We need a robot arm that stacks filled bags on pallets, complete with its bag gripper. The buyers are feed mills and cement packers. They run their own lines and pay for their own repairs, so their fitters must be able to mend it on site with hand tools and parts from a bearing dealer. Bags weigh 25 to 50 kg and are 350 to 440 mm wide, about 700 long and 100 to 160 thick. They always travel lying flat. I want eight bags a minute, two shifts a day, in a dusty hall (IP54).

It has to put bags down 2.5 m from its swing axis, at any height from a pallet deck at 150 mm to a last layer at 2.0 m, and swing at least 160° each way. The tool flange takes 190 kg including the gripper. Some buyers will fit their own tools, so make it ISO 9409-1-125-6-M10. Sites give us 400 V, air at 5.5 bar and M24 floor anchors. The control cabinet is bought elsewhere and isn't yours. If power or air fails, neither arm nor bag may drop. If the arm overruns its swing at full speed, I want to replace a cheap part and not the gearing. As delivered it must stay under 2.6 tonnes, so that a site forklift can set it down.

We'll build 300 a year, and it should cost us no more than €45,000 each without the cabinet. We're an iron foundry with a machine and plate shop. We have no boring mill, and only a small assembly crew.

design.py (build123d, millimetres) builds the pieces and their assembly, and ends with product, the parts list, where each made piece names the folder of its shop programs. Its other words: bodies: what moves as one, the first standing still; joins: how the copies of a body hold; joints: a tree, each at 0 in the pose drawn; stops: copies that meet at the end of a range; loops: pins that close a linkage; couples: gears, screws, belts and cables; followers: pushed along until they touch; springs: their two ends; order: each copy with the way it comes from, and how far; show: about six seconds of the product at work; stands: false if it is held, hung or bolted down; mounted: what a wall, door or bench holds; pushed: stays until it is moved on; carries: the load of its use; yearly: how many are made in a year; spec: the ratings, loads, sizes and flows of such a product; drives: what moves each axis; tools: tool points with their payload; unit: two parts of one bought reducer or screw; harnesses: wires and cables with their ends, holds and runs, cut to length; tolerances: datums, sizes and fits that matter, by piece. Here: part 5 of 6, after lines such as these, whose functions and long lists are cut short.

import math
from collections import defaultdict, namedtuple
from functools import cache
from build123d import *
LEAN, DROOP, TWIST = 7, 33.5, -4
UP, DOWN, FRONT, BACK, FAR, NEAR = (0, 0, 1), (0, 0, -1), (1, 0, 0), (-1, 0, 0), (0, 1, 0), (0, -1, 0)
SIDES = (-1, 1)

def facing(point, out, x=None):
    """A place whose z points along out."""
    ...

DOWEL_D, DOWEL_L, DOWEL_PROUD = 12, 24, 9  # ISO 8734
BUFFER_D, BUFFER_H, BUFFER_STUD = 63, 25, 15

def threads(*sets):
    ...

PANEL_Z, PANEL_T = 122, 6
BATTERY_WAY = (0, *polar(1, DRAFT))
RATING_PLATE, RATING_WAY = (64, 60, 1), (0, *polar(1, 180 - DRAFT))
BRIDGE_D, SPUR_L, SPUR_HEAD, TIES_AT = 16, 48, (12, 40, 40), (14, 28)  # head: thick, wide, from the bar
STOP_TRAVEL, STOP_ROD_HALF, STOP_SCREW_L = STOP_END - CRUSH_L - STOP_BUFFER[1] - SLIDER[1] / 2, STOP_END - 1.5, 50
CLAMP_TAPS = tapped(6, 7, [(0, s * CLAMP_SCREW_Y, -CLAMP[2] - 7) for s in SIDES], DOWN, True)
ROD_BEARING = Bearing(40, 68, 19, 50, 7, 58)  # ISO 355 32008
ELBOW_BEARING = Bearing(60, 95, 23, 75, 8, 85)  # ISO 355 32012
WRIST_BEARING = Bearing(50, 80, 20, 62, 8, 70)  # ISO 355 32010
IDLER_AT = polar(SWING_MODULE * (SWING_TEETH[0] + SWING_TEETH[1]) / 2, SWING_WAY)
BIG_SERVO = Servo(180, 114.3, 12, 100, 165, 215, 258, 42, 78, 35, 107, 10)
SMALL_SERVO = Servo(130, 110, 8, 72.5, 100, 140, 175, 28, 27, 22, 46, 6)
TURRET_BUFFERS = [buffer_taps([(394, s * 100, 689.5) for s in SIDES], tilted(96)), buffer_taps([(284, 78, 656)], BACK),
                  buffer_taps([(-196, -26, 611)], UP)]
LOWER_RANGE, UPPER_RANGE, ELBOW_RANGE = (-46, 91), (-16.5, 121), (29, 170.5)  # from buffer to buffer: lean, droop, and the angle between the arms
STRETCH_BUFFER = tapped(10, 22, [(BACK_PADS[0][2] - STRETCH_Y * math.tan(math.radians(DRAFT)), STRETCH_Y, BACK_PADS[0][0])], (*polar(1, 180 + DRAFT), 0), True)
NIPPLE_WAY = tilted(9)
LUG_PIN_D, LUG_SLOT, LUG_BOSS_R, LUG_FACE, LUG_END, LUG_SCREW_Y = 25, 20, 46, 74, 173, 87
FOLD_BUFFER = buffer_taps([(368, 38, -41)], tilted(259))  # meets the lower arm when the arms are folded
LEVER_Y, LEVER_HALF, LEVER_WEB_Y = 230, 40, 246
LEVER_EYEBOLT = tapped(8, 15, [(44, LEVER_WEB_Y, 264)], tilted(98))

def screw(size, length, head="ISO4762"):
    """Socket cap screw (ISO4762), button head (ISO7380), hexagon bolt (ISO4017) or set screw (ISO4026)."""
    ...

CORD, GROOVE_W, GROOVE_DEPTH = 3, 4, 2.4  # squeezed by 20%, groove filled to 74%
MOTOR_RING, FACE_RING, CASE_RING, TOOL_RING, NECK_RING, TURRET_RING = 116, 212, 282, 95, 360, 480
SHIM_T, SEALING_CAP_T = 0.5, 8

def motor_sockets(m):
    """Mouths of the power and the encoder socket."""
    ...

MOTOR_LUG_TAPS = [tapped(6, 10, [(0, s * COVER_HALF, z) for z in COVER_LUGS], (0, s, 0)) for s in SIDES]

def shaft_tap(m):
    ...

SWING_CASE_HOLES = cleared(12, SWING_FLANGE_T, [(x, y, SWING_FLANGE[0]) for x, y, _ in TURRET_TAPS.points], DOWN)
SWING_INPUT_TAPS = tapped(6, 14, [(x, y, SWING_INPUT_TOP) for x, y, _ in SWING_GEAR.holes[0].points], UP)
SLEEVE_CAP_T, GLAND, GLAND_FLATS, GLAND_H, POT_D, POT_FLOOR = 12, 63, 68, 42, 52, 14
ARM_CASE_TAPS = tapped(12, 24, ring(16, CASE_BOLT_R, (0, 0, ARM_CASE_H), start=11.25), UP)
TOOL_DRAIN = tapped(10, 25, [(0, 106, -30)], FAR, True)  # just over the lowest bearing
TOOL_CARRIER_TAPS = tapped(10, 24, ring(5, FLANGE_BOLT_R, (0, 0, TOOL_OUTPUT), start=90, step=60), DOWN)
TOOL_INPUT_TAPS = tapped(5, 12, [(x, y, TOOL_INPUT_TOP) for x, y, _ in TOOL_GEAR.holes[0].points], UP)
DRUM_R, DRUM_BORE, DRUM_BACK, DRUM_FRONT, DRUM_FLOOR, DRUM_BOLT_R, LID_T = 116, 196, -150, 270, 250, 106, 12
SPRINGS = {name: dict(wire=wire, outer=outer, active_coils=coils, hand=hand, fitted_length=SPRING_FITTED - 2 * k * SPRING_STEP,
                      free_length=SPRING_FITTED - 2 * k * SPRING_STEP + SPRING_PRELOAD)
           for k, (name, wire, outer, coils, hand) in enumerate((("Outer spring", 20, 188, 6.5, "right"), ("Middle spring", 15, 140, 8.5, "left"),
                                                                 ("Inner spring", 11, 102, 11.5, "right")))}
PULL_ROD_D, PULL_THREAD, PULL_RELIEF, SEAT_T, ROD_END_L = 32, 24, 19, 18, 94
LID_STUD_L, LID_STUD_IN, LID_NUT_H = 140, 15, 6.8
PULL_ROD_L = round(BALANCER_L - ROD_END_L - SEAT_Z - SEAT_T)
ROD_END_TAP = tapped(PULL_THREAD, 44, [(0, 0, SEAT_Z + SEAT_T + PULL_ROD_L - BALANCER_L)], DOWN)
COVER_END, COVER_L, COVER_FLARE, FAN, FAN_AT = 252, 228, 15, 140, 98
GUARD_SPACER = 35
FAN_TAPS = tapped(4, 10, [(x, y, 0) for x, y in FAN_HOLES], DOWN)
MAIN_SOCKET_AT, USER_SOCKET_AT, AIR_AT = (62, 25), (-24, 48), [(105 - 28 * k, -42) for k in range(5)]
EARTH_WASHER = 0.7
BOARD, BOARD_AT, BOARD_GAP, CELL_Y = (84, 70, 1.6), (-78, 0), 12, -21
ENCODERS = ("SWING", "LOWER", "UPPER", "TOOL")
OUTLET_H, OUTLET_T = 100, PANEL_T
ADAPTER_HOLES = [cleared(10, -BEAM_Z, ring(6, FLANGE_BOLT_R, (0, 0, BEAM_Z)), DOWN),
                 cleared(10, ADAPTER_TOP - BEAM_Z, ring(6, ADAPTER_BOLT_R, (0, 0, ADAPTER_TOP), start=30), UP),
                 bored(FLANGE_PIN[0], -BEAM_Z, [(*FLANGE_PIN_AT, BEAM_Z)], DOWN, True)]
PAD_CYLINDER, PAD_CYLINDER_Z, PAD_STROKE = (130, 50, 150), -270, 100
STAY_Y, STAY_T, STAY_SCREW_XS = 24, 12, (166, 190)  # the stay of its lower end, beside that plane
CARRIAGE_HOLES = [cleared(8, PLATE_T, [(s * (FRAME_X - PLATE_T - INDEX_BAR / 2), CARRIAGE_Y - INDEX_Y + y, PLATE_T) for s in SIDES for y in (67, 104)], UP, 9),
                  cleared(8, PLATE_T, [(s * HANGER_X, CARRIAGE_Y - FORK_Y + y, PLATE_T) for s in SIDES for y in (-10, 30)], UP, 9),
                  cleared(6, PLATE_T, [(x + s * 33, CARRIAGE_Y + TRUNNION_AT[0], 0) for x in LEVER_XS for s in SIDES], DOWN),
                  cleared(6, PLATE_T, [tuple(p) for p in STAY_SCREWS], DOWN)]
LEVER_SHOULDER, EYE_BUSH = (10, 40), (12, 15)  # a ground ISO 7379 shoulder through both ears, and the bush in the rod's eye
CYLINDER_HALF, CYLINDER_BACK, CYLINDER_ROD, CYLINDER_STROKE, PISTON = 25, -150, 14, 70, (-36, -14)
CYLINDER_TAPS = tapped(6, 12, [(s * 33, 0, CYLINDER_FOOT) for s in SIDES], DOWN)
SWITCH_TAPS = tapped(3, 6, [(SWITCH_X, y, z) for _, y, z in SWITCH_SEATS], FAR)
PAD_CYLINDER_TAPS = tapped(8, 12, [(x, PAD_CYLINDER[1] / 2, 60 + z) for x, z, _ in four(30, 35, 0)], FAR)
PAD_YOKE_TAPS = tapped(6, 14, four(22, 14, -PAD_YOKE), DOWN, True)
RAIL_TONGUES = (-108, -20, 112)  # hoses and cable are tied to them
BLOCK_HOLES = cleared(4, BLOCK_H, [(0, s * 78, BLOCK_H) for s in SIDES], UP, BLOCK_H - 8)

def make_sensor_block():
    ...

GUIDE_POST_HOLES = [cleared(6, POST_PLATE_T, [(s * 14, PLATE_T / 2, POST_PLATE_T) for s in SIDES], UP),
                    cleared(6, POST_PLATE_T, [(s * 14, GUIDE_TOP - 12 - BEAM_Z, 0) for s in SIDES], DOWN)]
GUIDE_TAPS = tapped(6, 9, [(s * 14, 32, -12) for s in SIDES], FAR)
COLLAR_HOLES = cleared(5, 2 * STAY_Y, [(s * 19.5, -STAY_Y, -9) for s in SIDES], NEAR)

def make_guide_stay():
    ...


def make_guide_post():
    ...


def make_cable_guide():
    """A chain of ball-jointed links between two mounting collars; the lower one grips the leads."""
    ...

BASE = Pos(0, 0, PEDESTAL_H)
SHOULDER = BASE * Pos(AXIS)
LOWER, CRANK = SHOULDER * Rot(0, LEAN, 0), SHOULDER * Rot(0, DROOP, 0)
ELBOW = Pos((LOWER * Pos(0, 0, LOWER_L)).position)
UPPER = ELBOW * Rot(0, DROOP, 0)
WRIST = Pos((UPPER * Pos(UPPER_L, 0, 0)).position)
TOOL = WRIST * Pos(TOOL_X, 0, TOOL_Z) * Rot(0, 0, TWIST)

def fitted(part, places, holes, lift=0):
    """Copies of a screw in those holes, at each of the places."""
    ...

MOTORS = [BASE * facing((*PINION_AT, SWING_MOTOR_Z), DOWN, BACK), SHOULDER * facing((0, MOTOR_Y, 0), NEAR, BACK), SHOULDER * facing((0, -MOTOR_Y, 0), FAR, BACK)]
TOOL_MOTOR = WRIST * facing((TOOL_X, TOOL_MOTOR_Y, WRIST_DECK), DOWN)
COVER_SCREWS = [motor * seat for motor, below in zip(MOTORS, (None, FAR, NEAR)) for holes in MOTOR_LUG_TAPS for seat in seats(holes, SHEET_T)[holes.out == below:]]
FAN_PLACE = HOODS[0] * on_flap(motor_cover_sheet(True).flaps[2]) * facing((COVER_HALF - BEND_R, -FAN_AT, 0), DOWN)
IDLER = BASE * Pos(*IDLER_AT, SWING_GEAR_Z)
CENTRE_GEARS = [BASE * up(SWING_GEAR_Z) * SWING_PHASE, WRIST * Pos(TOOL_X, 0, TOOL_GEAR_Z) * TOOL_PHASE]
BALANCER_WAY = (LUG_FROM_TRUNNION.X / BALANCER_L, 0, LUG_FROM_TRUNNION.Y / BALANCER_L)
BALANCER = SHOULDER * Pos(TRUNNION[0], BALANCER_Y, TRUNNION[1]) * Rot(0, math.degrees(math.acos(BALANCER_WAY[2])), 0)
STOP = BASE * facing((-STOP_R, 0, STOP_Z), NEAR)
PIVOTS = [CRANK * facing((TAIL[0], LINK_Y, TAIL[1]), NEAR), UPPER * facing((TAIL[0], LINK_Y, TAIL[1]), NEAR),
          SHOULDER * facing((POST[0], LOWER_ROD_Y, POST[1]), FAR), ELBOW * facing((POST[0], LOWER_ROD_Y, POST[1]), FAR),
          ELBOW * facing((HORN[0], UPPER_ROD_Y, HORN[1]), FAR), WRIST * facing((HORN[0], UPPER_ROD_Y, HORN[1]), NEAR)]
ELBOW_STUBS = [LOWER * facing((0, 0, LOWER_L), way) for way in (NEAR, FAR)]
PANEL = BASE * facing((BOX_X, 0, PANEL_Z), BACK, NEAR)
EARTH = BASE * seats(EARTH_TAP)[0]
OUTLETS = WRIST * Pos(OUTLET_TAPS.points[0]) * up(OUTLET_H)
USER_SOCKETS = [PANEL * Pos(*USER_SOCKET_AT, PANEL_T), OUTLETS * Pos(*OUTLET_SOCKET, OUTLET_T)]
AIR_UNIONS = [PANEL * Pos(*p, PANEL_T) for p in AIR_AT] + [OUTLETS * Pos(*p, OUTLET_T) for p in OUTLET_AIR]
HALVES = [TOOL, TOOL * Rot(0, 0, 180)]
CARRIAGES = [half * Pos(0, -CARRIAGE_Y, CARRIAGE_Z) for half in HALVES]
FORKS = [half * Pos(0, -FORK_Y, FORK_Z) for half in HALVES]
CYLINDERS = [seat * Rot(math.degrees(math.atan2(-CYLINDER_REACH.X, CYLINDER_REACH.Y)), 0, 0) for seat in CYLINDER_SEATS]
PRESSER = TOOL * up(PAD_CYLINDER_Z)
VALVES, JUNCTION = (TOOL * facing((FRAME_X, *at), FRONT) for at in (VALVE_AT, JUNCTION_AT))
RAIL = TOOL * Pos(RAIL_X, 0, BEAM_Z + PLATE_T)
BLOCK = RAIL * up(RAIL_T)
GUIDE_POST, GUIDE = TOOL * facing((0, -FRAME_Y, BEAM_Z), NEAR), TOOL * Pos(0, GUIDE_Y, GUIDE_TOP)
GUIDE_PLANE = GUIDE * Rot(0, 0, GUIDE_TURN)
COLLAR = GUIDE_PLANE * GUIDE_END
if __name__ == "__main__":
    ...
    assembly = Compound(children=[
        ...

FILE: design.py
        BLOCK * make_sensor_block(),  # Sensor block-1
        *fitted(screw(4, 12), BLOCK, BLOCK_HOLES),  # Block screw
        GUIDE_POST * make_guide_post(),  # Guide post-1
        GUIDE * make_cable_guide(),  # Cable guide-1
        *[copy for holes in GUIDE_POST_HOLES for copy in fitted(screw(6, 16), GUIDE_POST, holes)],  # Guide screw
        GUIDE_PLANE * facing((0, STAY_Y + STAY_T, 0), NEAR) * make_guide_stay(),  # Guide stay-1
        *fitted(screw(6, 35), CARRIAGES[0], CARRIAGE_HOLES[3]),  # Stay screw
        *fitted(screw(5, 60), COLLAR, COLLAR_HOLES),  # Collar screw
    ])

# ---------------------------------------------------------------- pieces
BLUE, BLACK, YELLOW, GREY = "#1b479b paint", "#1d1d1f paint", "#e3b81e paint", "#cfcfc4 paint"
IRON, CAST_ALUMINIUM, ALUMINIUM, MILD, SHAFT_STEEL = "ductile iron", "aluminium A356", "aluminium 6061-T6", "mild steel S235", "alloy steel 42CrMo4"
MADE = [
    (MILD, BLACK, "Pedestal foot, Pedestal wall, Pedestal corner, Pedestal top"),
    (MILD, YELLOW, "Bracket shoe"),
    (IRON, YELLOW, "Forklift bracket"),
    (IRON, BLUE, "Base, Neck plate, Turret, Lower arm, Upper arm, Crank, Rear link, Lower rod, Balancer drum, Near motor mount, Far motor mount"),
    (CAST_ALUMINIUM, BLUE, "Lever, Upper rod, Wrist housing"),
    (MILD, BLUE, "Balancer lid, Arm cover, Elbow hatch, Hand cover, Battery hatch, Connector panel, Sleeve cap, Crush tube"),
    (SHAFT_STEEL, BLUE, "Clevis pin, Post pin, Pin bush, Pin cap, Elbow stub, Lever stub, Lever cap, Wrist stub, Trunnion pin"),
    (SHAFT_STEEL, "blackened steel", "Idler shaft, Lug pin, Shaft washer, Small washer, Stop rod, Stop slider"),
    (SHAFT_STEEL, "chrome", "Balancer rod"),
    ("steel C45", "blackened steel", "Swing sleeve, Tool sleeve, Spring seat, Pivot spacer, Lever spacer, Crank seal ring"),
    ("acetal (POM)", "white plastic", "Glide disc"),
    ("aluminium 5052-H32", "aluminium", "Rating plate"),
    ("steel C45", "#b8942e zinc steel", "Tool flange"),
    ("case-hardening steel 16MnCr5", "steel", "Swing gear, Swing idler, Swing pinion, Tool gear, Tool pinion"),
    ("spring steel", "blackened steel", ", ".join(SPRINGS)),
    ("steel DC01", BLACK, "Motor cover, Fan cover, Swing motor cover, Cable guard"),
    (MILD, "zinc steel", "Outlet plate, Sensor rail"),
    (ALUMINIUM, GREY, "Adapter, Centre plate, Beam, End plate, Comb, Tine bar, Pad bracket, Top pad, Guide post, Guide stay"),
    (ALUMINIUM, "aluminium", "Index bar, Carriage, Hanger, Comb foot"),
    (CAST_ALUMINIUM, GREY, "Fork frame"),
    ("hardened shaft steel", "steel", "Fork shaft"),
    ("stainless steel 304", "stainless steel", "Tine"),
    ("FR4", "green", "Encoder board"),
]
STANDARD = [
    ("ISO4762 M20x65", "blackened steel", "Base screw"), ("ISO7089 M20", "zinc steel", "Base washer"), ("ISO4762 M16x40", BLUE, "Neck screw"),
    ("ISO4017 M16x60", "zinc steel", "Bracket bolt"), ("ISO7089 M16", "zinc steel", "Bracket washer"),
    ("ISO4762 M16x130", "blackened steel", "Swing carrier screw"), ("ISO4762 M16x90", "blackened steel", "Arm carrier screw"),
    ("ISO4762 M12x45", BLUE, "Swing case screw"), ("ISO4762 M12x50", BLUE, "Arm case screw"), ("ISO4762 M12x40", "blackened steel", "Cheek screw"),
    ("ISO4762 M12x60", BLUE, "Far cheek screw"), ("ISO4026 M16x50", BLUE, "Stop rod screw"), ("ISO4762 M12x35", BLUE, "Cap screw"),
    ("ISO4762 M12x30", "zinc steel", "Motor screw, Bush screw"), ("ISO7089 M8", "zinc steel", "Lever washer"), ("ISO7040 M8", "zinc steel", "Lever nut"),
    ("ISO4762 M10x40", "blackened steel", "Flange screw"), ("ISO4017 M10x55", "zinc steel", "Gripper screw"), ("ISO4762 M8x40", "zinc steel", "Index screw"),
    ("ISO4762 M10x30", "zinc steel", "Adapter screw"), ("ISO4762 M8x30", BLUE, "Tool case screw"),
    ("ISO4762 M8x30", "zinc steel", "Tool motor screw, Pad cylinder screw"),
    ("ISO4762 M8x25", BLUE, "Lid screw, Stub screw"), ("ISO4762 M8x12", BLUE, "Eyebolt plug"), ("ISO4762 M8x20", "blackened steel", "Shaft screw"),
    ("ISO4762 M8x25", "zinc steel", "Beam screw, Carriage screw, Foot screw, Pad bracket screw"),
    ("ISO4762 M6x90", "zinc steel", "Clamp screw"), ("ISO4762 M6x35", "zinc steel", "Tine screw, Stay screw"), ("ISO4762 M6x20", "zinc steel", "Sleeve cap screw, Swivel screw"),
    ("ISO4762 M6x30", "zinc steel", "Swing gear screw, Tine bar screw, Cylinder screw, Unit screw"),
    ("ISO4762 M8x70", "blackened steel", "Idler screw"), ("ISO4762 M6x16", BLUE, "Trunnion screw, Pin screw"),
    ("ISO4762 M6x16", "zinc steel", "Guide screw, Rail screw, Panel screw"), ("ISO4762 M4x12", "zinc steel", "Block screw"),
    ("ISO4762 M6x12", "zinc steel", "Guard screw, Earth screw"), ("ISO4762 M5x20", "blackened steel", "Tool gear screw"),
    ("ISO4762 M4x10", "zinc steel", "Socket screw"), ("ISO4762 M3x12", "zinc steel", "Switch screw"), ("ISO4762 M3x6", "zinc steel", "Board screw"),
    ("ISO7380 M6x20", "zinc steel", "Comb screw"), ("ISO7380 M6x16", "zinc steel", "Pad screw"), ("ISO7380 M6x12", BLUE, "Arm cover screw, Hand cover screw, Hatch screw"),
    ("ISO7380 M6x10", "zinc steel", "Motor cover screw"), ("ISO7380 M4x10", "zinc steel", "Fan screw"),
    ("ISO7380 M6x12", "zinc steel", "Glide screw"), ("ISO7380 M3x6", "zinc steel", "Rating screw"), ("ISO4762 M5x60", "blackened steel", "Collar screw"),
    ("ISO4026 M8x30", "blackened steel", "Lug set screw"), ("ISO4026 M8x12", "blackened steel", "Shaft set screw"),
    ("BEARING 6005", "steel", "Idler outer ring, Idler inner ring"),
    *((f"ORING {d}x{CORD}", "black rubber", f"{name} O-ring")
      for name, d in dict(Spigot=MOTOR_RING, Face=FACE_RING, Case=CASE_RING, Tool=TOOL_RING, Neck=NECK_RING, Turret=TURRET_RING).items()),
]
pieces = {name: {"folder": name.lower().replace(" ", "_"), "material": material, "finish": finish}
          for material, finish, names in MADE for name in names.split(", ")}
pieces |= {name: {"bought": what, "finish": finish} for what, finish, names in STANDARD for name in names.split(", ")}


def thread(male, d, pitch, start, end):
    return {"male": male, "d": d, "pitch": pitch, "from": [0, 0, start], "to": [0, 0, end]}


def buy(what, material, *parts):
    """The parts of one bought unit: (name, finish, grams, threads...)."""
    for name, finish, grams, *tapped_holes in parts:
        pieces[name] = {"bought": what, "material": material, "finish": finish, "grams": grams, "threads": tapped_holes}


pieces["Balancer rod"]["threads"] = [thread(True, PULL_THREAD, 3, -6, -SEAT_T - 13), thread(True, PULL_THREAD, 3, PULL_ROD_L + 6, PULL_ROD_L + 40)]
buy("hollow cycloidal reducer 46.4:1, 4900 N m, with main bearings and oil seal", "steel",
    ("Swing case", BLUE, 66000), ("Swing carrier", "steel", 74000), ("Swing main bearing", "chrome", 4000),
    ("Swing input", "steel", 7000, *threads(SWING_INPUT_TAPS)), ("Swing input bearing", "chrome", 700))
for axis_name in ("Lower", "Upper"):
    buy("cycloidal reducer 165:1, 4900 N m, with oil seal and main bearings for a tilting moment of 11 kN m", "steel",
        (f"{axis_name} case", BLUE, 22000, *threads(ARM_CASE_TAPS)), (f"{axis_name} carrier", "steel", 26000),
        (f"{axis_name} main bearing", "chrome", 2000), (f"{axis_name} input", "steel", 550))
buy("hollow cycloidal reducer 23.3:1, 490 N m, with main bearings and oil seal", "steel",
    ("Tool case", BLUE, 9500, *threads(TOOL_DRAIN)), ("Tool carrier", "steel", 9000, *threads(TOOL_CARRIER_TAPS)), ("Tool main bearing", "chrome", 350),
    ("Tool input", "steel", 2600, *threads(TOOL_INPUT_TAPS)), ("Tool input bearing", "chrome", 170))
buy("AC servo motor 400 V 5.5 kW, 35 N m to 1500 rpm, 88 N m peak, 4000 rpm at most, with oil seal, 24 V brake and absolute encoder", "steel",
    ("Motor case", BLACK, 4600, *threads(*MOTOR_LUG_TAPS)), ("Motor stator", "copper", 10000), ("Motor rotor", "steel", 6400, *threads(shaft_tap(BIG_SERVO))),
    ("Motor bearing", "chrome", 300), ("Motor brake", BLACK, 5300), ("Motor encoder", BLACK, 600))
buy("AC servo motor 400 V 1.3 kW, 8.3 N m, 5000 rpm, with oil seal, 24 V brake and absolute encoder", "steel",
    ("Tool motor case", BLACK, 1900), ("Tool motor stator", "copper", 2100), ("Tool motor rotor", "steel", 1400, *threads(shaft_tap(SMALL_SERVO))),
    ("Tool motor bearing", "chrome", 200), ("Tool motor brake", BLACK, 2000), ("Tool motor encoder", BLACK, 500))
for pivot_name, number, b, cup_grams in (("Pivot", 32008, ROD_BEARING, 90), ("Elbow", 32012, ELBOW_BEARING, 200), ("Wrist", 32010, WRIST_BEARING, 120)):
    buy(f"tapered roller bearing {number}, {b.bore} x {b.outside} x {b.width}", "steel",
        (f"{pivot_name} cup", "steel", cup_grams), (f"{pivot_name} cone", "chrome", 2 * cup_grams))
    buy(f"shaft seal DIN 3760 A {b.seal_bore} x {b.outside} x {b.seal_width}", "rubber NBR", (f"{pivot_name} seal", "black rubber", b.outside // 5))
for pivot_name, b in (("Elbow", ELBOW_BEARING), ("Wrist", WRIST_BEARING)):
    buy(f"shim ring DIN 988, {b.bore} x {b.seal_bore} x {SHIM_T}", "steel", (f"{pivot_name} shim", "steel", 5))
    buy(f"sealing cap {b.shoulder} x {SEALING_CAP_T}, NBR on a steel shell", "rubber NBR", (f"{pivot_name} sealing cap", "black rubber", b.shoulder // 4))
buy("shaft seal DIN 3760 A 110 x 130 x 12", "rubber NBR", ("Swing seal", "black rubber", 50))
buy("shaft seal DIN 3760 A 85 x 100 x 9", "rubber NBR", ("Tool seal", "black rubber", 25))
buy("shaft seal DIN 3760 A 130 x 160 x 12", "rubber NBR", ("Crank seal", "black rubber", 85))
buy("needle roller bearing RNA 4824, 130 x 150 x 30", "steel", ("Crank outer ring", "steel", 800))
buy("hardened inner ring IR 120 x 130 x 30, for clearance C4", "steel", ("Crank inner ring", "chrome", 460))
buy("grease nipple DIN 71412 A M8", "steel", ("Grease nipple", "zinc steel", 4, thread(True, 8, 1.25, 0, -5)))
buy("polyurethane stop buffer 63 x 25, with M10 stud", "polyurethane rubber", ("Buffer", "black rubber", 140, thread(True, 10, 1.5, 0, -BUFFER_STUD)))
buy("hollow polyurethane buffer 62 x 8 for a rod of 45, 95 Shore A", "polyurethane rubber", ("Stop buffer", "black rubber", 14))
buy("two-part polyurethane potting resin", "polyurethane rubber", ("Potting", "black rubber", 50))
buy("split barrier gland M63 x 1.5, IP66, with resin pot and sealing washer", "brass", ("Gland", "nickel", 480, thread(True, GLAND, 1.5, 0, -14)))
buy("lock nut M63 x 1.5", "brass", ("Gland nut", "nickel", 55, thread(False, GLAND, 1.5, 0, SLEEVE_CAP_T / 2)))
buy("hose clamp DIN 3015-1, size 5, with elastomer lining and steel nut plate", "PA6", ("Harness clamp", "black plastic", 200, *threads(CLAMP_TAPS)))
buy("rotary union, one air passage 10 bar, with slip ring 19 x 2 A 24 V, IP65, 250 rpm", "aluminium",
    ("Swivel stator", "aluminium", 1500), ("Swivel rotor", "aluminium", 1200))
buy("wrapped PTFE plain bush 32 x 36 x 30", "bronze", ("Rod bush", "bronze", 50))
buy("rod wiper 32 x 42 x 7, NBR in a steel case", "rubber NBR", ("Rod wiper", "black rubber", 10))
buy("wrapped PTFE plain bush 10 x 12 x 15", "bronze", ("Eye bush", "bronze", 4))
buy("shoulder screw ISO 7379, 10 x 40, M8, hardened and ground", "steel",
    ("Lever screw", "steel", 39, thread(True, 8, 1.25, -LEVER_SHOULDER[1], -LEVER_SHOULDER[1] - 13)))
buy("wrapped PTFE plain bush 22 x 25 x 20", "bronze", ("Trunnion bush", "bronze", 17))
buy("sintered bronze flanged bush 20 x 26 x 32", "bronze", ("Fork bush", "bronze", 55))
buy("screw plug M10 x 12, precoated with thread sealant", "steel", ("Grease plug", "zinc steel", 5, thread(True, 10, 1.5, 0, -12)))
buy("screw plug M12 x 12, precoated with thread sealant", "steel", ("Jack plug", "zinc steel", 8, thread(True, 12, 1.75, 0, -12)))
buy("breather and drain plug M10 x 12, with sintered filter", "brass", ("Breather", "brass", 6, thread(True, 10, 1.5, 0, -12)))
buy("screw plug M6 x 6, precoated with thread sealant", "steel", ("Eye plug", BLUE, 1, thread(True, 6, 1, 0, -6)))
buy("diamond locating pin, hardened, shank 10 p6 x 20, head 9.9 x 8", "steel", ("Flange dowel", "steel", 15))
buy("dowel pin ISO 8734, 12 m6 x 24", "steel", ("Dowel", "steel", 21))
buy("diamond locating pin, hardened, shank 12 p6 x 15, head 11.9 x 9", "steel", ("Diamond pin", "steel", 18))
buy("spacer ring 25 x 31 x 6", "steel", ("Idler spacer", "steel", 12))
buy("rod end, bore 25 H7, PTFE-lined, female M24", "steel", ("Rod end", "zinc steel", 1200, *threads(ROD_END_TAP)))
buy("thin lock nut M24", "steel", ("Spring nut", "zinc steel", 65, thread(False, PULL_THREAD, 3, 0, 12)))
buy("stud M8 x 140, strength class 8.8, threaded throughout", "steel",
    ("Lid stud", "zinc steel", 45, thread(True, 8, 1.25, 0, -LID_STUD_IN), thread(True, 8, 1.25, LID_T, LID_STUD_L - LID_STUD_IN)))
buy("hexagon nut M8", "steel", ("Lid nut", "zinc steel", 5, thread(False, 8, 1.25, 0, LID_NUT_H)))
buy("axial fan 140 x 38, 24 V 12 W, with guard", "aluminium", ("Fan", BLACK, 500, *threads(FAN_TAPS)), ("Fan guard", "chrome", 50))
buy("modular heavy-duty socket 24 B: four modules of 4 x 40 A 830 V, one of 12 x 10 A, one of 17 signal contacts, frame earth 10 mm2", "aluminium",
    ("Main socket", "grey paint", 460))
buy("M23 panel socket, 26 pins", "brass", ("User socket", "nickel", 60, thread(True, 20, 1.5, 0, -14)))
buy("lock nut M20 x 1.5", "brass", ("Socket nut", "nickel", 6, thread(False, 20, 1.5, 0, 4)))
buy("push-in bulkhead union for 3/8 inch hose", "brass", ("Air union", "nickel", 35, thread(True, 16, 1, 0, -16)))
buy("lock nut M16 x 1", "brass", ("Union nut", "nickel", 4, thread(False, 16, 1, 0, 4)))
buy("hexagon spacer M3 x 12, male-female", "brass", ("Board spacer", "brass", 3, thread(True, 3, 0.5, 0, -6), thread(False, 3, 0.5, BOARD_GAP, BOARD_GAP - 7.5)))
buy("hexagon spacer M6 x 35, male-female", "steel",
    ("Guard spacer", "zinc steel", 22, thread(True, 6, 1, 0, -8), thread(False, 6, 1, GUARD_SPACER, GUARD_SPACER - 15)))
buy("serrated lock washer DIN 6798 A 6.4", "steel", ("Earth lock washer", "zinc steel", 0.4))
buy("magnetic cylinder switch, 24 V PNP, with lead", "PBT", ("End switch", "black plastic", 8))
buy("hexagon spacer M6 x 100, male-female", "steel", ("Pillar", "zinc steel", 112, thread(True, 6, 1, 0, -8), thread(False, 6, 1, OUTLET_H, OUTLET_H - 15)))
buy("pneumatic cylinder, bore 40, stroke 70, cushioned, with magnet and trunnion bracket", "aluminium",
    ("Cylinder bracket", "zinc steel", 300, *threads(CYLINDER_TAPS)), ("Cylinder barrel", "aluminium", 560, *threads(SWITCH_TAPS)), ("Cylinder rod", "chrome", 300))
buy("guided pneumatic cylinder, bore 40, stroke 100, with end switch", "aluminium",
    ("Pad cylinder", "aluminium", 2200, *threads(PAD_CYLINDER_TAPS)), ("Pad piston", "chrome", 1400, *threads(PAD_YOKE_TAPS)))
buy("valve bank, five 5/2 bistable solenoid valves 24 V 1 W, with inlet check valve, pressure switch and one sandwich regulator", "PBT",
    ("Valve bank", "#e2e2d8 plastic", 1900))
buy("three-axis cable chain, size 40, with two mounting collars, strain relief and brass inserts", "PA6", ("Cable guide", "black plastic", 430, *threads(GUIDE_TAPS)))
buy("sensor distribution block, six M12 ports, 24 V", "PBT", ("Sensor block", "black plastic", 320))
buy("sensor and valve junction box IP65, 24 V", "PC", ("Junction box", "#d5d8d6 plastic", 900))

# ---------------------------------------------------------------- bodies and order of assembly
bodies = defaultdict(list)


def on(body, name, first=1, count=1):
    """Names of copies, entered under the body that carries them."""
    names = [f"{name}-{first + k}" for k in range(count)]
    bodies[body] += names
    return names


def put(copies, way=None, travel=60):
    """A step of the order; a list of moves in place of a way is its path."""
    if isinstance(way, list) and isinstance(way[0], tuple):
        return {"put": copies, "path": way}
    return {"put": copies, "from": list(way), "travel": travel} if way else {"put": copies}


def group(name, steps, way, travel=60):
    return [{"group": name, "steps": steps}, put([f"@{name}"], way, travel)]


def at(place, point=(0, 0, 0)):
    return [round(v, 4) for v in (place * Pos(point)).position]


def way(place, direction=UP):
    return [round(v, 6) for v in (place * Pos(direction)).position - place.position]


def bearing_steps(name, first, outer, inner, spacer=()):
    """Two bearings and their seals go into an eye, from the near and the far side: about a spacer, or each with its cap and shim."""
    steps = []
    for k, side in enumerate((NEAR, FAR), first):
        stack = [on(outer, f"{name} cup", k) + on(inner, f"{name} cone", k)]
        if not spacer:
            stack = [on(outer, f"{name} sealing cap", k), *stack, on(inner, f"{name} shim", k)]
        elif side == FAR:
            stack.insert(0, on(inner, *spacer))
        steps += [put(copies, side) for copies in (*stack, on(outer, f"{name} seal", k))]
    return steps


def eye_steps(k, outer, inner):
    outward = [v * (-1) ** k for v in (way(LOWER) if k < 5 else way(UPPER, FRONT))]
    return [*bearing_steps("Pivot", 2 * k - 1, outer, inner, ("Pivot spacer", k)), put(on(outer, "Eye plug", k), outward)]


def clevis_steps(k, body):
    return [put(on(body, "Clevis pin", k), NEAR, 115), put(on(body, "Pin screw", 4 * k - 3, 4), NEAR, 20),
            put(on(body, "Pin bush", k), FAR, 45), put(on(body, "Bush screw", k), FAR, 45)]


def post_steps(k, body):
    return [put(on(body, "Post pin", k), FAR, 140), put(on(body, "Pin screw", 4 * k + 9, 4), FAR, 20),
            put(on(body, "Pin cap", k), NEAR, 12), put(on(body, "Cap screw", k), NEAR, 38)]


def motor_steps(name, k, body, rotor, place, pinion, washer, number):
    """A motor gets its gear on the bench, and is then set on its spigot."""
    unit = [copy for part in ("case", "stator", "brake", "encoder") for copy in on(body, f"{name} {part}", k)]
    steps = [put(unit + on(body, f"{name} bearing", 2 * k - 1, 2) + on(rotor, f"{name} rotor", k)), put(on(rotor, pinion), way(place)),
             put(on(rotor, washer, k), way(place)), put(on(rotor, "Shaft screw", number), way(place)), put(on(body, "Spigot O-ring", number), way(place))]
    return [*group(f"motor {number}", steps, way(place, DOWN), 130), put(on(body, f"{name} screw", 4 * k - 3, 4), way(place, DOWN), 35)]


def reducer_steps(name, k, body, outward):
    """A reducer goes into its cheek from outside."""
    unit = [put(on("turret", f"{name} case") + on("turret", f"{name} main bearing", 1, 2) + on(body, f"{name} carrier")),
            put(on(body, "Face O-ring", k), (0, -outward[1], 0))]
    return group(f"reducer {k}", unit, outward, 140)


def mount_steps(name, k, body, outward, cheek_screws, dowels=()):
    """The screws into the cheek are drawn up last, once the axis has been turned through its range."""
    return [put(on(body, "Arm carrier screw", 12 * k - 11, 12), outward, 160), put([*on("turret", "Case O-ring", k), *dowels], outward),
            put(on("turret", name), outward, 90), put(on("turret", "Arm case screw", 16 * k - 15, 16), outward, 110), put(cheek_screws, outward, 110),
            put(on("turret", "Grease plug", 2 * k - 1, 2), outward)]


def outlet_steps(body, k, place):
    return [put(on(body, "User socket", k) + on(body, "Air union", 5 * k - 4, 5), way(place)),
            put(on(body, "Socket nut", k) + on(body, "Union nut", 5 * k - 4, 5), way(place, DOWN))]


def jaw_steps(k):
    """One half of the gripper: carriage, fork, cylinders and comb."""
    half, fork, n = HALVES[k - 1], f"fork {k}", 2 * k - 1
    ahead, behind, outward, inward = (way(half, d) for d in (FRONT, BACK, NEAR, FAR))
    frame = [put(on(fork, "Fork frame", k)), put(on(fork, "Fork bush", n), ahead), put(on(fork, "Fork bush", n + 1), behind),
             put(on(fork, "Tine bar", k), DOWN), put(on(fork, "Tine bar screw", 4 * k - 3, 4), DOWN),
             put(on(fork, "Tine", 8 * k - 7, 8), DOWN), put(on(fork, "Tine screw", 8 * k - 7, 8), outward)]
    stay = [put(on("tool", "Guide stay"), UP), put(on("tool", "Stay screw", 1, 2), DOWN)] if k == 1 else []
    steps = [put(on("tool", "Carriage", k)), *stay, put(on("tool", "Index bar", n, 2) + on("tool", "Hanger", n, 2), DOWN),
             put(on("tool", "Carriage screw", 8 * k - 7, 8), UP),
             *(put(on("tool", "Cylinder bracket", c) + on(f"barrel {c}", "Cylinder barrel", c) + on(f"piston {c}", "Cylinder rod", c), UP) for c in (n, n + 1)),
             *(put(on(f"piston {c}", "Eye bush", c), ahead, 20) for c in (n, n + 1)),
             *(put(on(f"barrel {k + 1}", name, n, 2), way(CYLINDERS[k], FAR)) for name in ("End switch", "Switch screw")),
             put(on("tool", "Cylinder screw", 4 * k - 3, 4), DOWN), *group(fork, frame, DOWN, 200),
             put(on("tool", "Fork shaft", k), ahead, 600), put(on("tool", "Shaft set screw", n, 2), outward),
             put(on(fork, "Lever screw", n, 2), ahead), put(on(fork, "Lever washer", n, 2), behind), put(on(fork, "Lever nut", n, 2), behind),
             put(on("tool", "Comb foot", n, 2), outward, 100), put(on("tool", "Foot screw", 4 * k - 3, 4), DOWN, 36),
             put(on("tool", "Comb", k), inward, 20), put(on("tool", "Comb screw", 4 * k - 3, 4), inward, 22)]
    return [*group(f"jaw {k}", steps, DOWN, 200), put(on("tool", "Index screw", 4 * k - 3, 2), behind), put(on("tool", "Index screw", 4 * k - 1, 2), ahead)]


BALANCER_BACK = way(BALANCER, DOWN)
# Every screw goes in with medium-strength threadlocker, which isn't listed as a join. The lid's studs get a high-strength one, so that only their nuts turn
order = [
    put(on("base", "Pedestal foot")),
    *(put(on("base", name, k), UP) for name in ("Pedestal wall", "Pedestal corner") for k in range(1, 5)),
    put(on("base", "Pedestal top"), UP), put(on("base", "Dowel") + on("base", "Diamond pin") + on("base", "Breather"), UP),
    put(on("base", "Glide disc"), UP), put(on("base", "Glide screw", 1, 2), UP),
    put(on("base", "Base"), UP), put(on("base", "Base washer", 1, 8), UP), put(on("base", "Base screw", 1, 8), UP, 70),
    put(on("base", "Rating plate", 1, 2), RATING_WAY, 20), put(on("base", "Rating screw", 1, 4), RATING_WAY, 20),
    put(on("base", "Harness clamp"), [(0, -70, 0), (-220, 0, 0)]), put(on("base", "Clamp screw", 1, 2), BATTERY_WAY, 95),
    put(on("base", "Dowel", 2) + on("base", "Diamond pin", 2), UP),
    put(on("base", "Neck plate"), UP, 120), put(on("base", "Neck screw", 1, 16), UP), put(on("base", "Grease plug", 14), FAR),

    put(on("base", "Swing sleeve"), UP),
    *group("swing reducer", [
        put(on("base", "Swing carrier") + on("turret", "Swing case") + on("turret", "Swing main bearing", 1, 2) + on("swing gear", "Swing input")
            + on("base", "Swing input bearing", 1, 2)),
        put(on("base", "Spigot O-ring", 5) + on("base", "Face O-ring", 3) + on("base", "Neck O-ring"), DOWN), put(on("turret", "Turret O-ring"), UP)], UP, 230),
    put(on("base", "Swing carrier screw", 1, 12), UP, 160), put(on("swing gear", "Swing gear"), UP, 90), put(on("swing gear", "Swing gear screw", 1, 10), UP),
    *group("turret", [
        put(on("turret", "Turret")), put(on("turret", "Diamond pin", 3, 2), DOWN),
        *(put(on("turret", "Buffer", first, len(taps.points)), taps.out, 30) for first, taps in zip((1, 3, 4), TURRET_BUFFERS)),
        {"group": "idler", "steps": [
            put(on("idler", "Swing idler")), put(on("idler", "Idler outer ring", 1) + on("turret", "Idler inner ring", 1), DOWN),
            put(on("turret", "Idler spacer"), UP), put(on("idler", "Idler outer ring", 2) + on("turret", "Idler inner ring", 2), UP)]},
        {"put": ["@idler"], "path": [[-IDLER_AT[0], -IDLER_AT[1], 0], [0, 0, -150]]},
        put(on("turret", "Idler shaft"), DOWN), put(on("turret", "Idler screw"), DOWN, 80)], UP, 150),
    *(put(on("turret", "Swing case screw", k), [(0, 0, -46), (0, 300 if y > 80 else -300, 0) if x < 280 else (x, y, 0)])
      for k, (x, y, _) in enumerate(SWING_CASE_HOLES.points, 1)),
    put(on("turret", "Swing seal"), UP),
    *group("swing stop", [put(on("base", "Stop rod")), put(on("stop slider", "Stop slider"), NEAR, 190),
                          *(put(on("base", name, k), side, 90) for k, side in ((1, NEAR), (2, FAR)) for name in ("Stop buffer", "Crush tube"))],
           [(0, 0, 66), (-150, 0, 0)]),
    *(put(on("base", "Stop rod screw", k), side) for k, side in ((1, NEAR), (2, FAR))),
    *group("sleeve cap", [put(on("turret", "Sleeve cap")), put(on("turret", "Gland"), UP), put(on("turret", "Gland nut"), DOWN)], UP),
    put(on("turret", "Sleeve cap screw", 1, 4) + on("turret", "Grease plug", 5, 3), UP),
    *motor_steps("Motor", 1, "turret", "swing rotor", MOTORS[0], "Swing pinion", "Shaft washer", 1),

    *reducer_steps("Lower", 1, "lower arm", FAR),
    *group("lower arm", [
        put(on("lower arm", "Lower arm")), put(on("lower arm", "Grease plug", 11) + on("lower arm", "Diamond pin", 5), FAR),
        put(on("lower arm", "Grease plug", 13), NEAR, 70),
        put(on("lower arm", "Crank outer ring"), NEAR), put(on("lower arm", "Crank seal"), NEAR),
        put(on("lower arm", "Grease nipple"), way(LOWER, NIPPLE_WAY)), put(on("lower arm", "Buffer", 6), way(LOWER, STRETCH_BUFFER.out)),
        *group("crank", [
            put(on("crank", "Crank")), put(on("crank", "Grease plug", 12), NEAR),
            put(on("crank", "Crank seal ring"), FAR), put(on("crank", "Crank inner ring"), FAR),
            *group("rear link", [put(on("rear link", "Rear link")), *eye_steps(1, "rear link", "crank"),
                                 *eye_steps(2, "rear link", "upper arm")], UP, 150),
            *clevis_steps(1, "crank")], NEAR, 70)], [(0, -DOWEL_PROUD - 1, 0), (0, 0, 500)]),
    *mount_steps("Far motor mount", 1, "lower arm", FAR, on("turret", "Far cheek screw", 1, 16), on("turret", "Dowel", 3)),
    put(on("crank", "Diamond pin", 6), NEAR, 150), *reducer_steps("Upper", 2, "crank", NEAR),
    *mount_steps("Near motor mount", 2, "crank", NEAR, on("turret", "Cheek screw", 1, 18)),
    *(step for k, name in ((2, "Lower"), (3, "Upper"))
      for step in motor_steps("Motor", k, "turret", f"{name.lower()} rotor", MOTORS[k - 1], f"{name} input", "Shaft washer", k)),
    # Rod, seat and nut are locked together on the bench, unloaded. A press then pushes lid and rod home against the springs, until the lid's nuts and screws
    # are in. On site the nuts alone draw the lid home.
    *group("balancer", [
        put(on("drum", "Balancer drum")), put(on("drum", "Rod bush", 1), BALANCER_BACK, 360), put(on("drum", "Rod bush", 2), BALANCER_WAY),
        put(on("drum", "Trunnion bush", 1), NEAR), put(on("drum", "Trunnion bush", 2), FAR),
        *(put(on("drum", name), BALANCER_BACK, 420) for name in SPRINGS),
        *group("pull rod", [put(on("pull rod", "Balancer rod")), put(on("pull rod", "Spring seat"), BALANCER_BACK, 80),
                            put(on("pull rod", "Spring nut"), BALANCER_BACK)], BALANCER_BACK, 580),
        put(on("drum", "Lid stud", 1, 4), BALANCER_BACK), put(on("drum", "Balancer lid"), BALANCER_BACK, 140),
        put(on("drum", "Lid nut", 1, 4), BALANCER_BACK, 140), put(on("drum", "Lid screw", 1, 4) + on("drum", "Breather", 2), BALANCER_BACK),
        put(on("drum", "Rod wiper") + on("drum", "Grease plug", 21, 4), BALANCER_WAY, 150), put(on("pull rod", "Rod end"), BALANCER_WAY)], BALANCER_BACK, 560),
    *(step for k, side in ((1, NEAR), (2, FAR))
      for step in (put(on("turret", "Trunnion pin", k), side), put(on("turret", "Trunnion screw", 4 * k - 3, 4), side, 20))),
    put(on("lower arm", "Lug pin"), [(0, LUG_FACE - LUG_END - 3, 0), tuple(way(LOWER, (-66, 0, 0))), (0, 0, 700)]),
    put(on("lower arm", "Lug set screw"), way(LOWER, BACK), 40), put(on("drum", "Jack plug"), BALANCER_BACK),
    *group("lower rod", [put(on("lower rod", "Lower rod")), *eye_steps(3, "lower rod", "turret"),
                         *eye_steps(4, "lower rod", "lever")], UP, 200),
    *post_steps(1, "turret"),

    *group("upper arm", [put(on("upper arm", "Upper arm")), *bearing_steps("Elbow", 1, "upper arm", "lower arm"),
                         *bearing_steps("Wrist", 1, "upper arm", "wrist"), put(on("upper arm", "Buffer", 5), way(UPPER, FOLD_BUFFER.out))], way(LOWER), 250),
    put(on("lower arm", "Elbow stub"), NEAR, 100), put(on("lower arm", "Stub screw", 1, 6) + on("lower arm", "Grease plug", 16), NEAR),
    put(on("lower arm", "Lever stub"), FAR, 100), put(on("lower arm", "Stub screw", 7, 6), FAR),
    put(on("lower arm", "Grease plug", 17), way(ELBOW_STUBS[1], NEAR)),
    *clevis_steps(2, "upper arm"),
    *group("lever", [put(on("lever", "Lever")), put(on("lever", "Eyebolt plug"), LEVER_EYEBOLT.out), put(on("lever", "Grease plug", 18), DOWN),
                     *bearing_steps("Elbow", 3, "lever", "lower arm", ("Lever spacer", 1))], FAR, 100),
    put(on("lower arm", "Lever cap"), FAR), put(on("lower arm", "Cap screw", 4), FAR), *post_steps(2, "lever"),
    *group("upper rod", [put(on("upper rod", "Upper rod")), *eye_steps(5, "upper rod", "lever"),
                         *eye_steps(6, "upper rod", "wrist")], FRONT, 180),
    *post_steps(3, "lever"),

    *group("wrist", [
        put(on("wrist", "Wrist housing")), put(on("wrist", "Grease plug", 8, 3), UP),
        *group("tool reducer", [
            put(on("wrist", "Tool case") + on("wrist", "Tool main bearing", 1, 2) + on("tool", "Tool carrier") + on("tool gear", "Tool input")
                + on("tool", "Tool input bearing", 1, 2)),
            put(on("tool gear", "Tool gear"), UP), put(on("tool gear", "Tool gear screw", 1, 6), UP),
            put(on("wrist", "Face O-ring", 4), UP, 100), put(on("tool", "Tool O-ring"), DOWN), put(on("wrist", "Grease plug", 15), FAR)], DOWN, 110),
        put(on("wrist", "Tool case screw", 1, 8), DOWN),
        *group("flange", [put(on("tool", "Tool flange")), put(on("tool", "Flange dowel"), UP), put(on("tool", "Tool sleeve"), UP)], DOWN, 200),
        put(on("tool", "Flange screw", 1, 5), DOWN, 80), put(on("wrist", "Tool seal"), UP),
        put(on("wrist", "Swivel stator") + on("tool", "Swivel rotor"), UP, 320), put(on("wrist", "Swivel screw", 1, 2), UP),
        *motor_steps("Tool motor", 1, "wrist", "tool rotor", TOOL_MOTOR, "Tool pinion", "Small washer", 4)], FRONT, 200),
    put(on("wrist", "Wrist stub", 1), NEAR, 100), put(on("wrist", "Stub screw", 13, 6) + on("wrist", "Grease plug", 19), NEAR),
    put(on("wrist", "Wrist stub", 2), FAR, 100), put(on("wrist", "Stub screw", 19, 6) + on("wrist", "Grease plug", 20), FAR),
    *clevis_steps(3, "wrist"),

    *(step for k, side in ((1, NEAR), (2, FAR))
      for step in (put(on("turret", "Guard spacer", 4 * k - 3, 4), side), put(on("turret", "Cable guard", k), side),
                   put(on("turret", "Guard screw", 4 * k - 3, 4), side))),
    put(on("wrist", "Pillar", 1, 2), UP, 12),
    *group("outlets", [put(on("wrist", "Outlet plate")), *outlet_steps("wrist", 2, OUTLETS)], [(0, 0, 30), (-140, 0, 0), (0, 0, 400)]),
    put(on("wrist", "Panel screw", 5, 2), UP, 20),
    put(on("base", "Earth lock washer"), BACK), put(on("turret", "Swing motor cover"), UP, 220),

    # The harness is laid now, while the base's box and both arms are open.
    put(on("turret", "Potting")) | {"in_place": "poured"}, put(on("base", "Earth screw"), BACK),
    *group("panel", [
        put(on("base", "Connector panel")), put(on("base", "Main socket"), BACK), put(on("base", "Socket screw", 1, 4), BACK), *outlet_steps("base", 1, PANEL),
        put(on("base", "Board spacer", 1, 4), FRONT), put(on("base", "Encoder board"), FRONT), put(on("base", "Board screw", 1, 4), FRONT)], BACK),
    put(on("base", "Panel screw", 1, 4), BACK), put(on("turret", "Motor cover"), NEAR, 260),
    put(on("lower arm", "Hand cover", 1, 2), FAR), put(on("lower arm", "Hand cover screw", 1, 8), FAR),
    put(on("upper arm", "Arm cover") + on("upper arm", "Elbow hatch"), NEAR, 10), put(on("upper arm", "Arm cover screw", 1, 16), NEAR, 13),
    *group("fan cover", [put(on("turret", "Fan cover")), put(on("turret", "Fan") + on("turret", "Fan guard"), way(FAN_PLACE)),
                         put(on("turret", "Fan screw", 1, 4), way(FAN_PLACE, DOWN), 15)], FAR, 260),
    *(put(on("turret", "Motor cover screw", k), way(seat), 12) for k, seat in enumerate(COVER_SCREWS, 1)),
    put(on("base", "Battery hatch"), BATTERY_WAY), put(on("base", "Hatch screw", 1, 4), BATTERY_WAY, 20),
    put(on("base", "Bracket shoe", 1, 4), UP), put(on("base", "Bracket washer", 1, 8), UP), put(on("base", "Bracket bolt", 1, 8), UP, 65),
    put(on("base", "Forklift bracket", 1, 4), UP), put(on("base", "Bracket washer", 9, 16), UP), put(on("base", "Bracket bolt", 9, 16), UP, 65),

    *group("adapter", [put(on("tool", "Adapter")), put(on("tool", "Flange dowel", 2), UP)], DOWN, 100), put(on("tool", "Adapter screw", 1, 6), DOWN),
    *group("gripper", [
        put(on("tool", "Centre plate")), put(on("tool", "Pad bracket"), DOWN), put(on("tool", "Pad bracket screw", 1, 2), UP),
        put(on("tool", "Beam", 1, 2), UP), put(on("tool", "Beam screw", 1, 4), UP), put(on("tool", "End plate", 1, 2), DOWN),
        put(on("tool", "Beam screw", 5, 8), UP), put(on("tool", "Guide post"), way(GUIDE_POST)), put(on("tool", "Guide screw", 1, 2), way(GUIDE_POST)),
        put(on("tool", "Cable guide"), way(GUIDE_POST)), put(on("tool", "Guide screw", 3, 2), way(GUIDE_POST, DOWN)),
        *jaw_steps(1), put(on("tool", "Collar screw", 1, 2), way(COLLAR, NEAR), 62), *jaw_steps(2),
        put(on("tool", "Pad cylinder") + on("pad", "Pad piston"), DOWN, 400), put(on("tool", "Pad cylinder screw", 1, 4), way(TOOL, FAR), 35),
        put(on("pad", "Top pad"), DOWN, 250), put(on("pad", "Pad screw", 1, 4), DOWN),
        put(on("tool", "Valve bank") + on("tool", "Junction box"), way(VALVES)), put(on("tool", "Unit screw", 1, 4), way(VALVES), 130),
        put(on("tool", "Sensor rail"), UP), put(on("tool", "Rail screw", 1, 2), UP),
        put(on("tool", "Sensor block"), UP), put(on("tool", "Block screw", 1, 2), UP)], DOWN, 100),
    *(put(on("tool", "Gripper screw", k), [(0, 0, 62), (math.copysign(400, x), math.copysign(400, y), 0)]) for k, (x, y, _) in enumerate(ADAPTER_HOLES[1].points, 1)),
]

# MAG fillet welds, and the bearing rings, seals and bushes that are pressed in
joins = [[f"Pedestal {a}-{k}", f"Pedestal {b}-1", "weld"] for a in ("wall", "corner") for b in ("foot", "top") for k in range(1, 5)]
joins += [[f"Pedestal corner-{k}", f"Pedestal wall-{j}", "weld"] for k in range(1, 5) for j in (k, k % 4 + 1)]
EYES = {"Pivot": ["Rear link"] * 4 + ["Lower rod"] * 4 + ["Upper rod"] * 4, "Elbow": ["Upper arm"] * 2 + ["Lever"] * 2, "Wrist": ["Upper arm"] * 2}
joins += [[f"{name} {part}-{k}", f"{eye}-1", "press"] for name, eyes in EYES.items() for k, eye in enumerate(eyes, 1) for part in ("cup", "seal")]
joins += [[f"{name} sealing cap-{k}", "Upper arm-1", "press"] for name in ("Elbow", "Wrist") for k in (1, 2)]

joins += [[a, b, "press"] for a, b in [
    ("Swing seal-1", "Turret-1"), ("Tool seal-1", "Wrist housing-1"), ("Flange dowel-1", "Tool flange-1"), ("Flange dowel-2", "Adapter-1"),
    ("Crank outer ring-1", "Lower arm-1"), ("Crank inner ring-1", "Crank-1"), ("Crank seal ring-1", "Crank-1"), ("Crank seal-1", "Lower arm-1"),
    *((f"Eye bush-{k}", f"Cylinder rod-{k}") for k in range(1, 5)), *((f"Stop buffer-{k}", "Stop rod-1") for k in (1, 2)),
    *((f"Dowel-{k}", f"{name}-1") for k, name in enumerate(["Pedestal top", "Base", "Turret"], 1)),
    *((f"Diamond pin-{k}", f"{name}-1") for k, name in enumerate(["Pedestal top", "Base", "Turret", "Turret", "Lower arm", "Crank"], 1)),
    ("Rod wiper-1", "Balancer drum-1"), *((f"{name} bush-{k}", "Balancer drum-1") for name in ("Rod", "Trunnion") for k in (1, 2)),
    *((f"Idler outer ring-{k}", "Swing idler-1") for k in (1, 2)), *((f"Fork bush-{k}", f"Fork frame-{(k + 1) // 2}") for k in range(1, 5))]]
joins += [["Potting-1", "Gland-1", "glue"]]

# ---------------------------------------------------------------- motion
SWING_RATIO, ARM_RATIO, TOOL_RATIO = 170, 165, 70
SWING_RANGE, FORK_OPEN = 181, 42


def hinge(name, parent, child, place, axis=FAR, **more):
    return {"name": name, "type": "hinge", "on": parent, "moves": child, "at": at(place), "axis": axis, **more}


def slide(name, parent, child, place, axis, travel):
    return {"name": name, "type": "slide", "on": parent, "moves": child, "at": at(place), "axis": axis, "range": travel}


# The ranges run from buffer to buffer; the controller stops a degree short of them.
# Each "after" is one stand in which the other arm has its whole range within ELBOW_RANGE
LOWER_ENDS, UPPER_ENDS = [lean - LEAN for lean in LOWER_RANGE], [DROOP - droop for droop in UPPER_RANGE[::-1]]
joints = [
    hinge("swing", "base", "turret", BASE, UP, range=[-SWING_RANGE, SWING_RANGE]),
    hinge("lower arm", "turret", "lower arm", SHOULDER, range=LOWER_ENDS, after={"upper arm": DROOP - 15}),
    hinge("upper arm", "turret", "crank", SHOULDER, NEAR, range=UPPER_ENDS, after={"lower arm": 60 - LEAN}),
    slide("stop slider", "base", "stop slider", STOP, FAR, [-STOP_TRAVEL, STOP_TRAVEL]),
    hinge("elbow", "lower arm", "upper arm", ELBOW), hinge("rear link", "crank", "rear link", PIVOTS[0]),
    hinge("lever", "lower arm", "lever", ELBOW * Pos(0, LEVER_Y)), hinge("lower rod", "turret", "lower rod", PIVOTS[2]),
    hinge("wrist", "upper arm", "wrist", WRIST), hinge("upper rod", "lever", "upper rod", PIVOTS[4]),
    hinge("tool", "wrist", "tool", TOOL, UP, range=[-360 - TWIST, 360 - TWIST]),
    hinge("drum", "turret", "drum", BALANCER), slide("pull rod", "drum", "pull rod", BALANCER, BALANCER_WAY, [-4, 165]),
    hinge("swing gear", "turret", "swing gear", CENTRE_GEARS[0], UP), hinge("idler", "turret", "idler", IDLER, UP),
    hinge("swing rotor", "turret", "swing rotor", MOTORS[0], UP),
    hinge("lower rotor", "turret", "lower rotor", MOTORS[1]), hinge("upper rotor", "turret", "upper rotor", MOTORS[2], NEAR),
    hinge("tool gear", "wrist", "tool gear", CENTRE_GEARS[1], UP), hinge("tool rotor", "wrist", "tool rotor", TOOL_MOTOR, UP),
    *(hinge(f"fork {k}", "tool", f"fork {k}", fork, way(fork, BACK), range=[0, FORK_OPEN]) for k, fork in enumerate(FORKS, 1)),
    *(hinge(f"barrel {k}", "tool", f"barrel {k}", c, way(c, FRONT)) for k, c in enumerate(CYLINDERS, 1)),
    *(slide(f"piston {k}", f"barrel {k}", f"piston {k}", c, way(c), [-CYLINDER_STROKE, 0]) for k, c in enumerate(CYLINDERS, 1)),
    slide("pad", "tool", "pad", PRESSER, DOWN, [0, PAD_STROKE]),
]
stops = [{"joint": joint, "at": value, "between": between} for joint, value, *between in [
    *(("stop slider", s * STOP_TRAVEL, "Stop slider-1", f"Stop buffer-{k}") for k, s in enumerate(SIDES, 1)),  # the swing's dog pushes it there at SWING_RANGE
    ("lower arm", LOWER_ENDS[0], "Lower arm-1", "Buffer-3"), ("lower arm", LOWER_ENDS[1], "Lower arm-1", "Buffer-1"),
    ("upper arm", UPPER_ENDS[0], "Buffer-5", "Lower arm-1"), ("upper arm", UPPER_ENDS[1], "Crank-1", "Buffer-4")]]


# ---------------------------------------------------------------- wiring
# The cabinet is left out. Its rails come in at the main socket:
#   400 V three-phase from four servo amplifiers: swing, lower and upper arm 23 A each (58 A peak), tool 7 A (18 A peak).
#   24 V from the brake driver: 1.2 A for each large brake and 0.5 A for the tool's, in the motor's own plug. Unpowered, the brakes hold.
#   24 V 0.5 A for the fan on the lower arm's motor.
#   5 V 0.6 A and a serial pair for each encoder, by way of the encoder board, whose 3.6 V cell keeps their count.
#   24 V 1 A from the cell's I/O, through the user sockets, for the gripper's valves, end switches and pressure switch.
# Each motor has a 40 A module for its phases and its earth. The socket's frame earth goes to a screw of its own in the base.
# The encoders' screens pass through the board, are bonded to the panel by its spacers, and go on to the cabinet.
# The stop buttons on cabinet, pendant and fence cut the amplifiers and the brake rail on two channels.
def end(copy, by, place, point, out=UP, leaves=None, **more):
    return {"on": copy, "by": by, "at": at(place, point), "out": way(place, out), **({"exit": leaves} if leaves else {}), **more}


def hold(place, point, along, tie=None, **clamp):
    """A cable tie on that copy, a clamp, or a loose breakout."""
    return {"at": at(place, point), "along": way(place, along), **({"tie": tie} if tie else clamp)}


def led(place, *points):
    return [at(place, p) for p in points]


def sleeved(*via, cover="sleeve"):
    return {"via": list(via), "cover": cover}


def tied(name, copy, place, bridge, side=1, bundle=30):
    """Two heavy ties round the harness and a bridge's spur, one at its bar and one at its head."""
    spur = Vector(bridge.spur)
    beside = Vector(bridge.point) + Vector(FAR).cross(spur) * side * (BRIDGE_D + bundle) / 2
    return {f"{name} {where}": hold(place, beside + spur * along, spur, copy) for where, along in zip(("bar", "head"), TIES_AT)}


def both_ties(name, first="head", second="bar"):
    return f"{name} {first}", TIES_AT[1] - TIES_AT[0], f"{name} {second}"


def on_rail(k, bundle):
    return hold(RAIL, (36, RAIL_TONGUES[k], -bundle / 2), FRONT, "Sensor rail-1")


def hose(d, first, second, colour="black"):
    return {"kind": f"{colour} PU hose {d}/{HOSE_BORE[d]}", "d": d, "from": first, "to": second}


def lead(name, kind, first, second, *via, holds=None, **more):
    """One ready-made cable or hose between two units."""
    return {"name": name, "ends": {"a": first, "b": second}, "holds": holds or {}, "runs": [["a", *via, "b"]],
            "cables": [{"kind": kind, "from": "a", "to": "b", **more}]}


HOSE_BORE = {6: 4, 9.5: 6.4}
SERVOS = [(axis.lower(), place, m, name, k) for axis, place, m, name, k in
          zip(ENCODERS, [*MOTORS, TOOL_MOTOR], [BIG_SERVO] * 3 + [SMALL_SERVO], ["Motor"] * 3 + ["Tool motor"], (1, 2, 3, 1))]
COLOURS = ["white", "brown", "green", "yellow", "grey", "pink", "blue", "red", "black", "violet"]
arm_ends = {
    **{name: end("Connector panel-1", f"heavy-duty {pins}", PANEL, (MAIN_SOCKET_AT[0] + u, MAIN_SOCKET_AT[1], PANEL_T - 16), DOWN,
                 drawn="Main socket-1", fitted_in_place=True, amps=amps, mm2=mm2)
       for name, pins, u, amps, mm2 in (("power", 16, 15, 40, 6), ("supply", 12, -22, 10, 2.5), ("data", 17, -37, 10, 2.5))},
    "frame": end("Main socket-1", "ferrule", PANEL, (MAIN_SOCKET_AT[0] - 50, MAIN_SOCKET_AT[1] - 10, PANEL_T - 16), DOWN),
    "earth": end("Earth lock washer-1", "ring M6", EARTH, (0, 0, EARTH_WASHER), BACK, row=BACK),
    "trunk": {"board": "Encoder board-1", "ref": "J1"},
    "fan": end("Fan-1", "lead", FAN_PLACE, (-FAN / 2, 0, 8), BACK),
    **{f"user {k}": end(plate_name, "M23 26", place, (0, 0, -14), DOWN, drawn=f"User socket-{k}", fitted_in_place=True)
       for k, (plate_name, place) in enumerate(zip(("Connector panel-1", "Outlet plate-1"), USER_SOCKETS), 1)},
    **{f"air {k}": end(f"Air union-{k}", "fitting", place, (0, 0, -16), DOWN) for k, place in enumerate(AIR_UNIONS, 1)}}
arm_wires = [["PE", "frame.1", "earth.1", "6 mm2 green-yellow flex"],
             ["FAN+", "supply.9", "fan.1", "0.5 mm2 red flex", 0.5], ["FAN-", "supply.10", "fan.2", "0.5 mm2 blue flex", 0.5],
             ["+5V_IN", "supply.11", "trunk.1", "0.34 mm2 red", 0.6], ["GND", "supply.12", "trunk.2", "0.34 mm2 black", 0.6]]
arm_wires += [[f"USER{k}", f"user 1.{k}", f"user 2.{k}", f"0.25 mm2 {COLOURS[k % 10]} PTFE flex 600 V", 0.5] for k in range(1, 26)]
arm_cables = [hose(9.5, f"air {k}", f"air {k + 5}", "blue") for k in range(1, 6)]
for n, (axis, place, m, name, k) in enumerate(SERVOS):
    large, net = m is BIG_SERVO, axis.upper()
    size, amps, brake_amps = ("6 mm2", 23, 1.2) if large else ("1.5 mm2", 7, 0.5)
    power_socket, encoder_socket = motor_sockets(m)
    arm_ends |= {f"{axis} power": end(f"{name} case-{k}", "M40 6" if large else "M17 6", place, power_socket, FRONT, (NEAR, DOWN, DOWN, FAR)[n], keyed="by its length"),
                 f"{axis} encoder": end(f"{name} encoder-{k}", "M12 8", place, encoder_socket, FRONT, (NEAR, None, None, FAR)[n], keyed="by its length"),
                 f"{axis} board": {"board": "Encoder board-1", "ref": f"J{n + 2}", "keyed": "marked with its axis"}}
    cores = [*((phase, f"{size} {colour}", amps) for phase, colour in zip("UVW", ("brown", "black", "grey"))), ("PE", f"{size} green-yellow", 0),
             ("BRAKE+", "0.75 mm2 red", brake_amps), ("BRAKE-", "0.75 mm2 blue", brake_amps)]
    contacts = [*(f"power.{4 * n + pin}" for pin in (1, 2, 3, 4)), *(f"supply.{2 * n + pin}" for pin in (1, 2))]
    arm_wires += [[core if core == "PE" else f"{net}_{core}", contacts[pin - 1], f"{axis} power.{pin}", f"{wire} PTFE flex 600 V", load]
                  for pin, (core, wire, load) in enumerate(cores, 1)]
    arm_cables.append({"kind": "6x0.2 screened robot cable, twisted pairs", "from": f"{axis} board", "to": f"{axis} encoder",
                       "cores": [[core, str(pin), str(pin), COLOURS[pin - 1], 0.15]
                                 for pin, core in enumerate(("+5V", "GND", f"{net}_A", f"{net}_B", "VBAT", "GND"), 1)] + [["SCREEN", "7", "7", "screen", 0]]})
arm_cables.append({"kind": "8x0.14 screened cable, twisted pairs", "from": "data", "to": "trunk",
                   "cores": [[f"{ENCODERS[k // 2]}_{'AB'[k % 2]}", str(1 + k), str(3 + k), COLOURS[k], 0.05] for k in range(8)] + [["SCREEN", "9", "11", "screen", 0]]})

# The swing twists the harness between clamp and gland. There it is a bare skein of single wires, hoses and the four encoder cables, so that each
# twists by itself, and its loose turn rolls on a greased glide disc, which spreads the twist over the whole length.
SWING_LOOP = [(-90, 140, 50), (60, 150, 30), (160, 30, 25), (100, -120, 30), (-40, -130, 55), (-75, -45, 100), (-20, 0, 165), (0, 0, 240)]
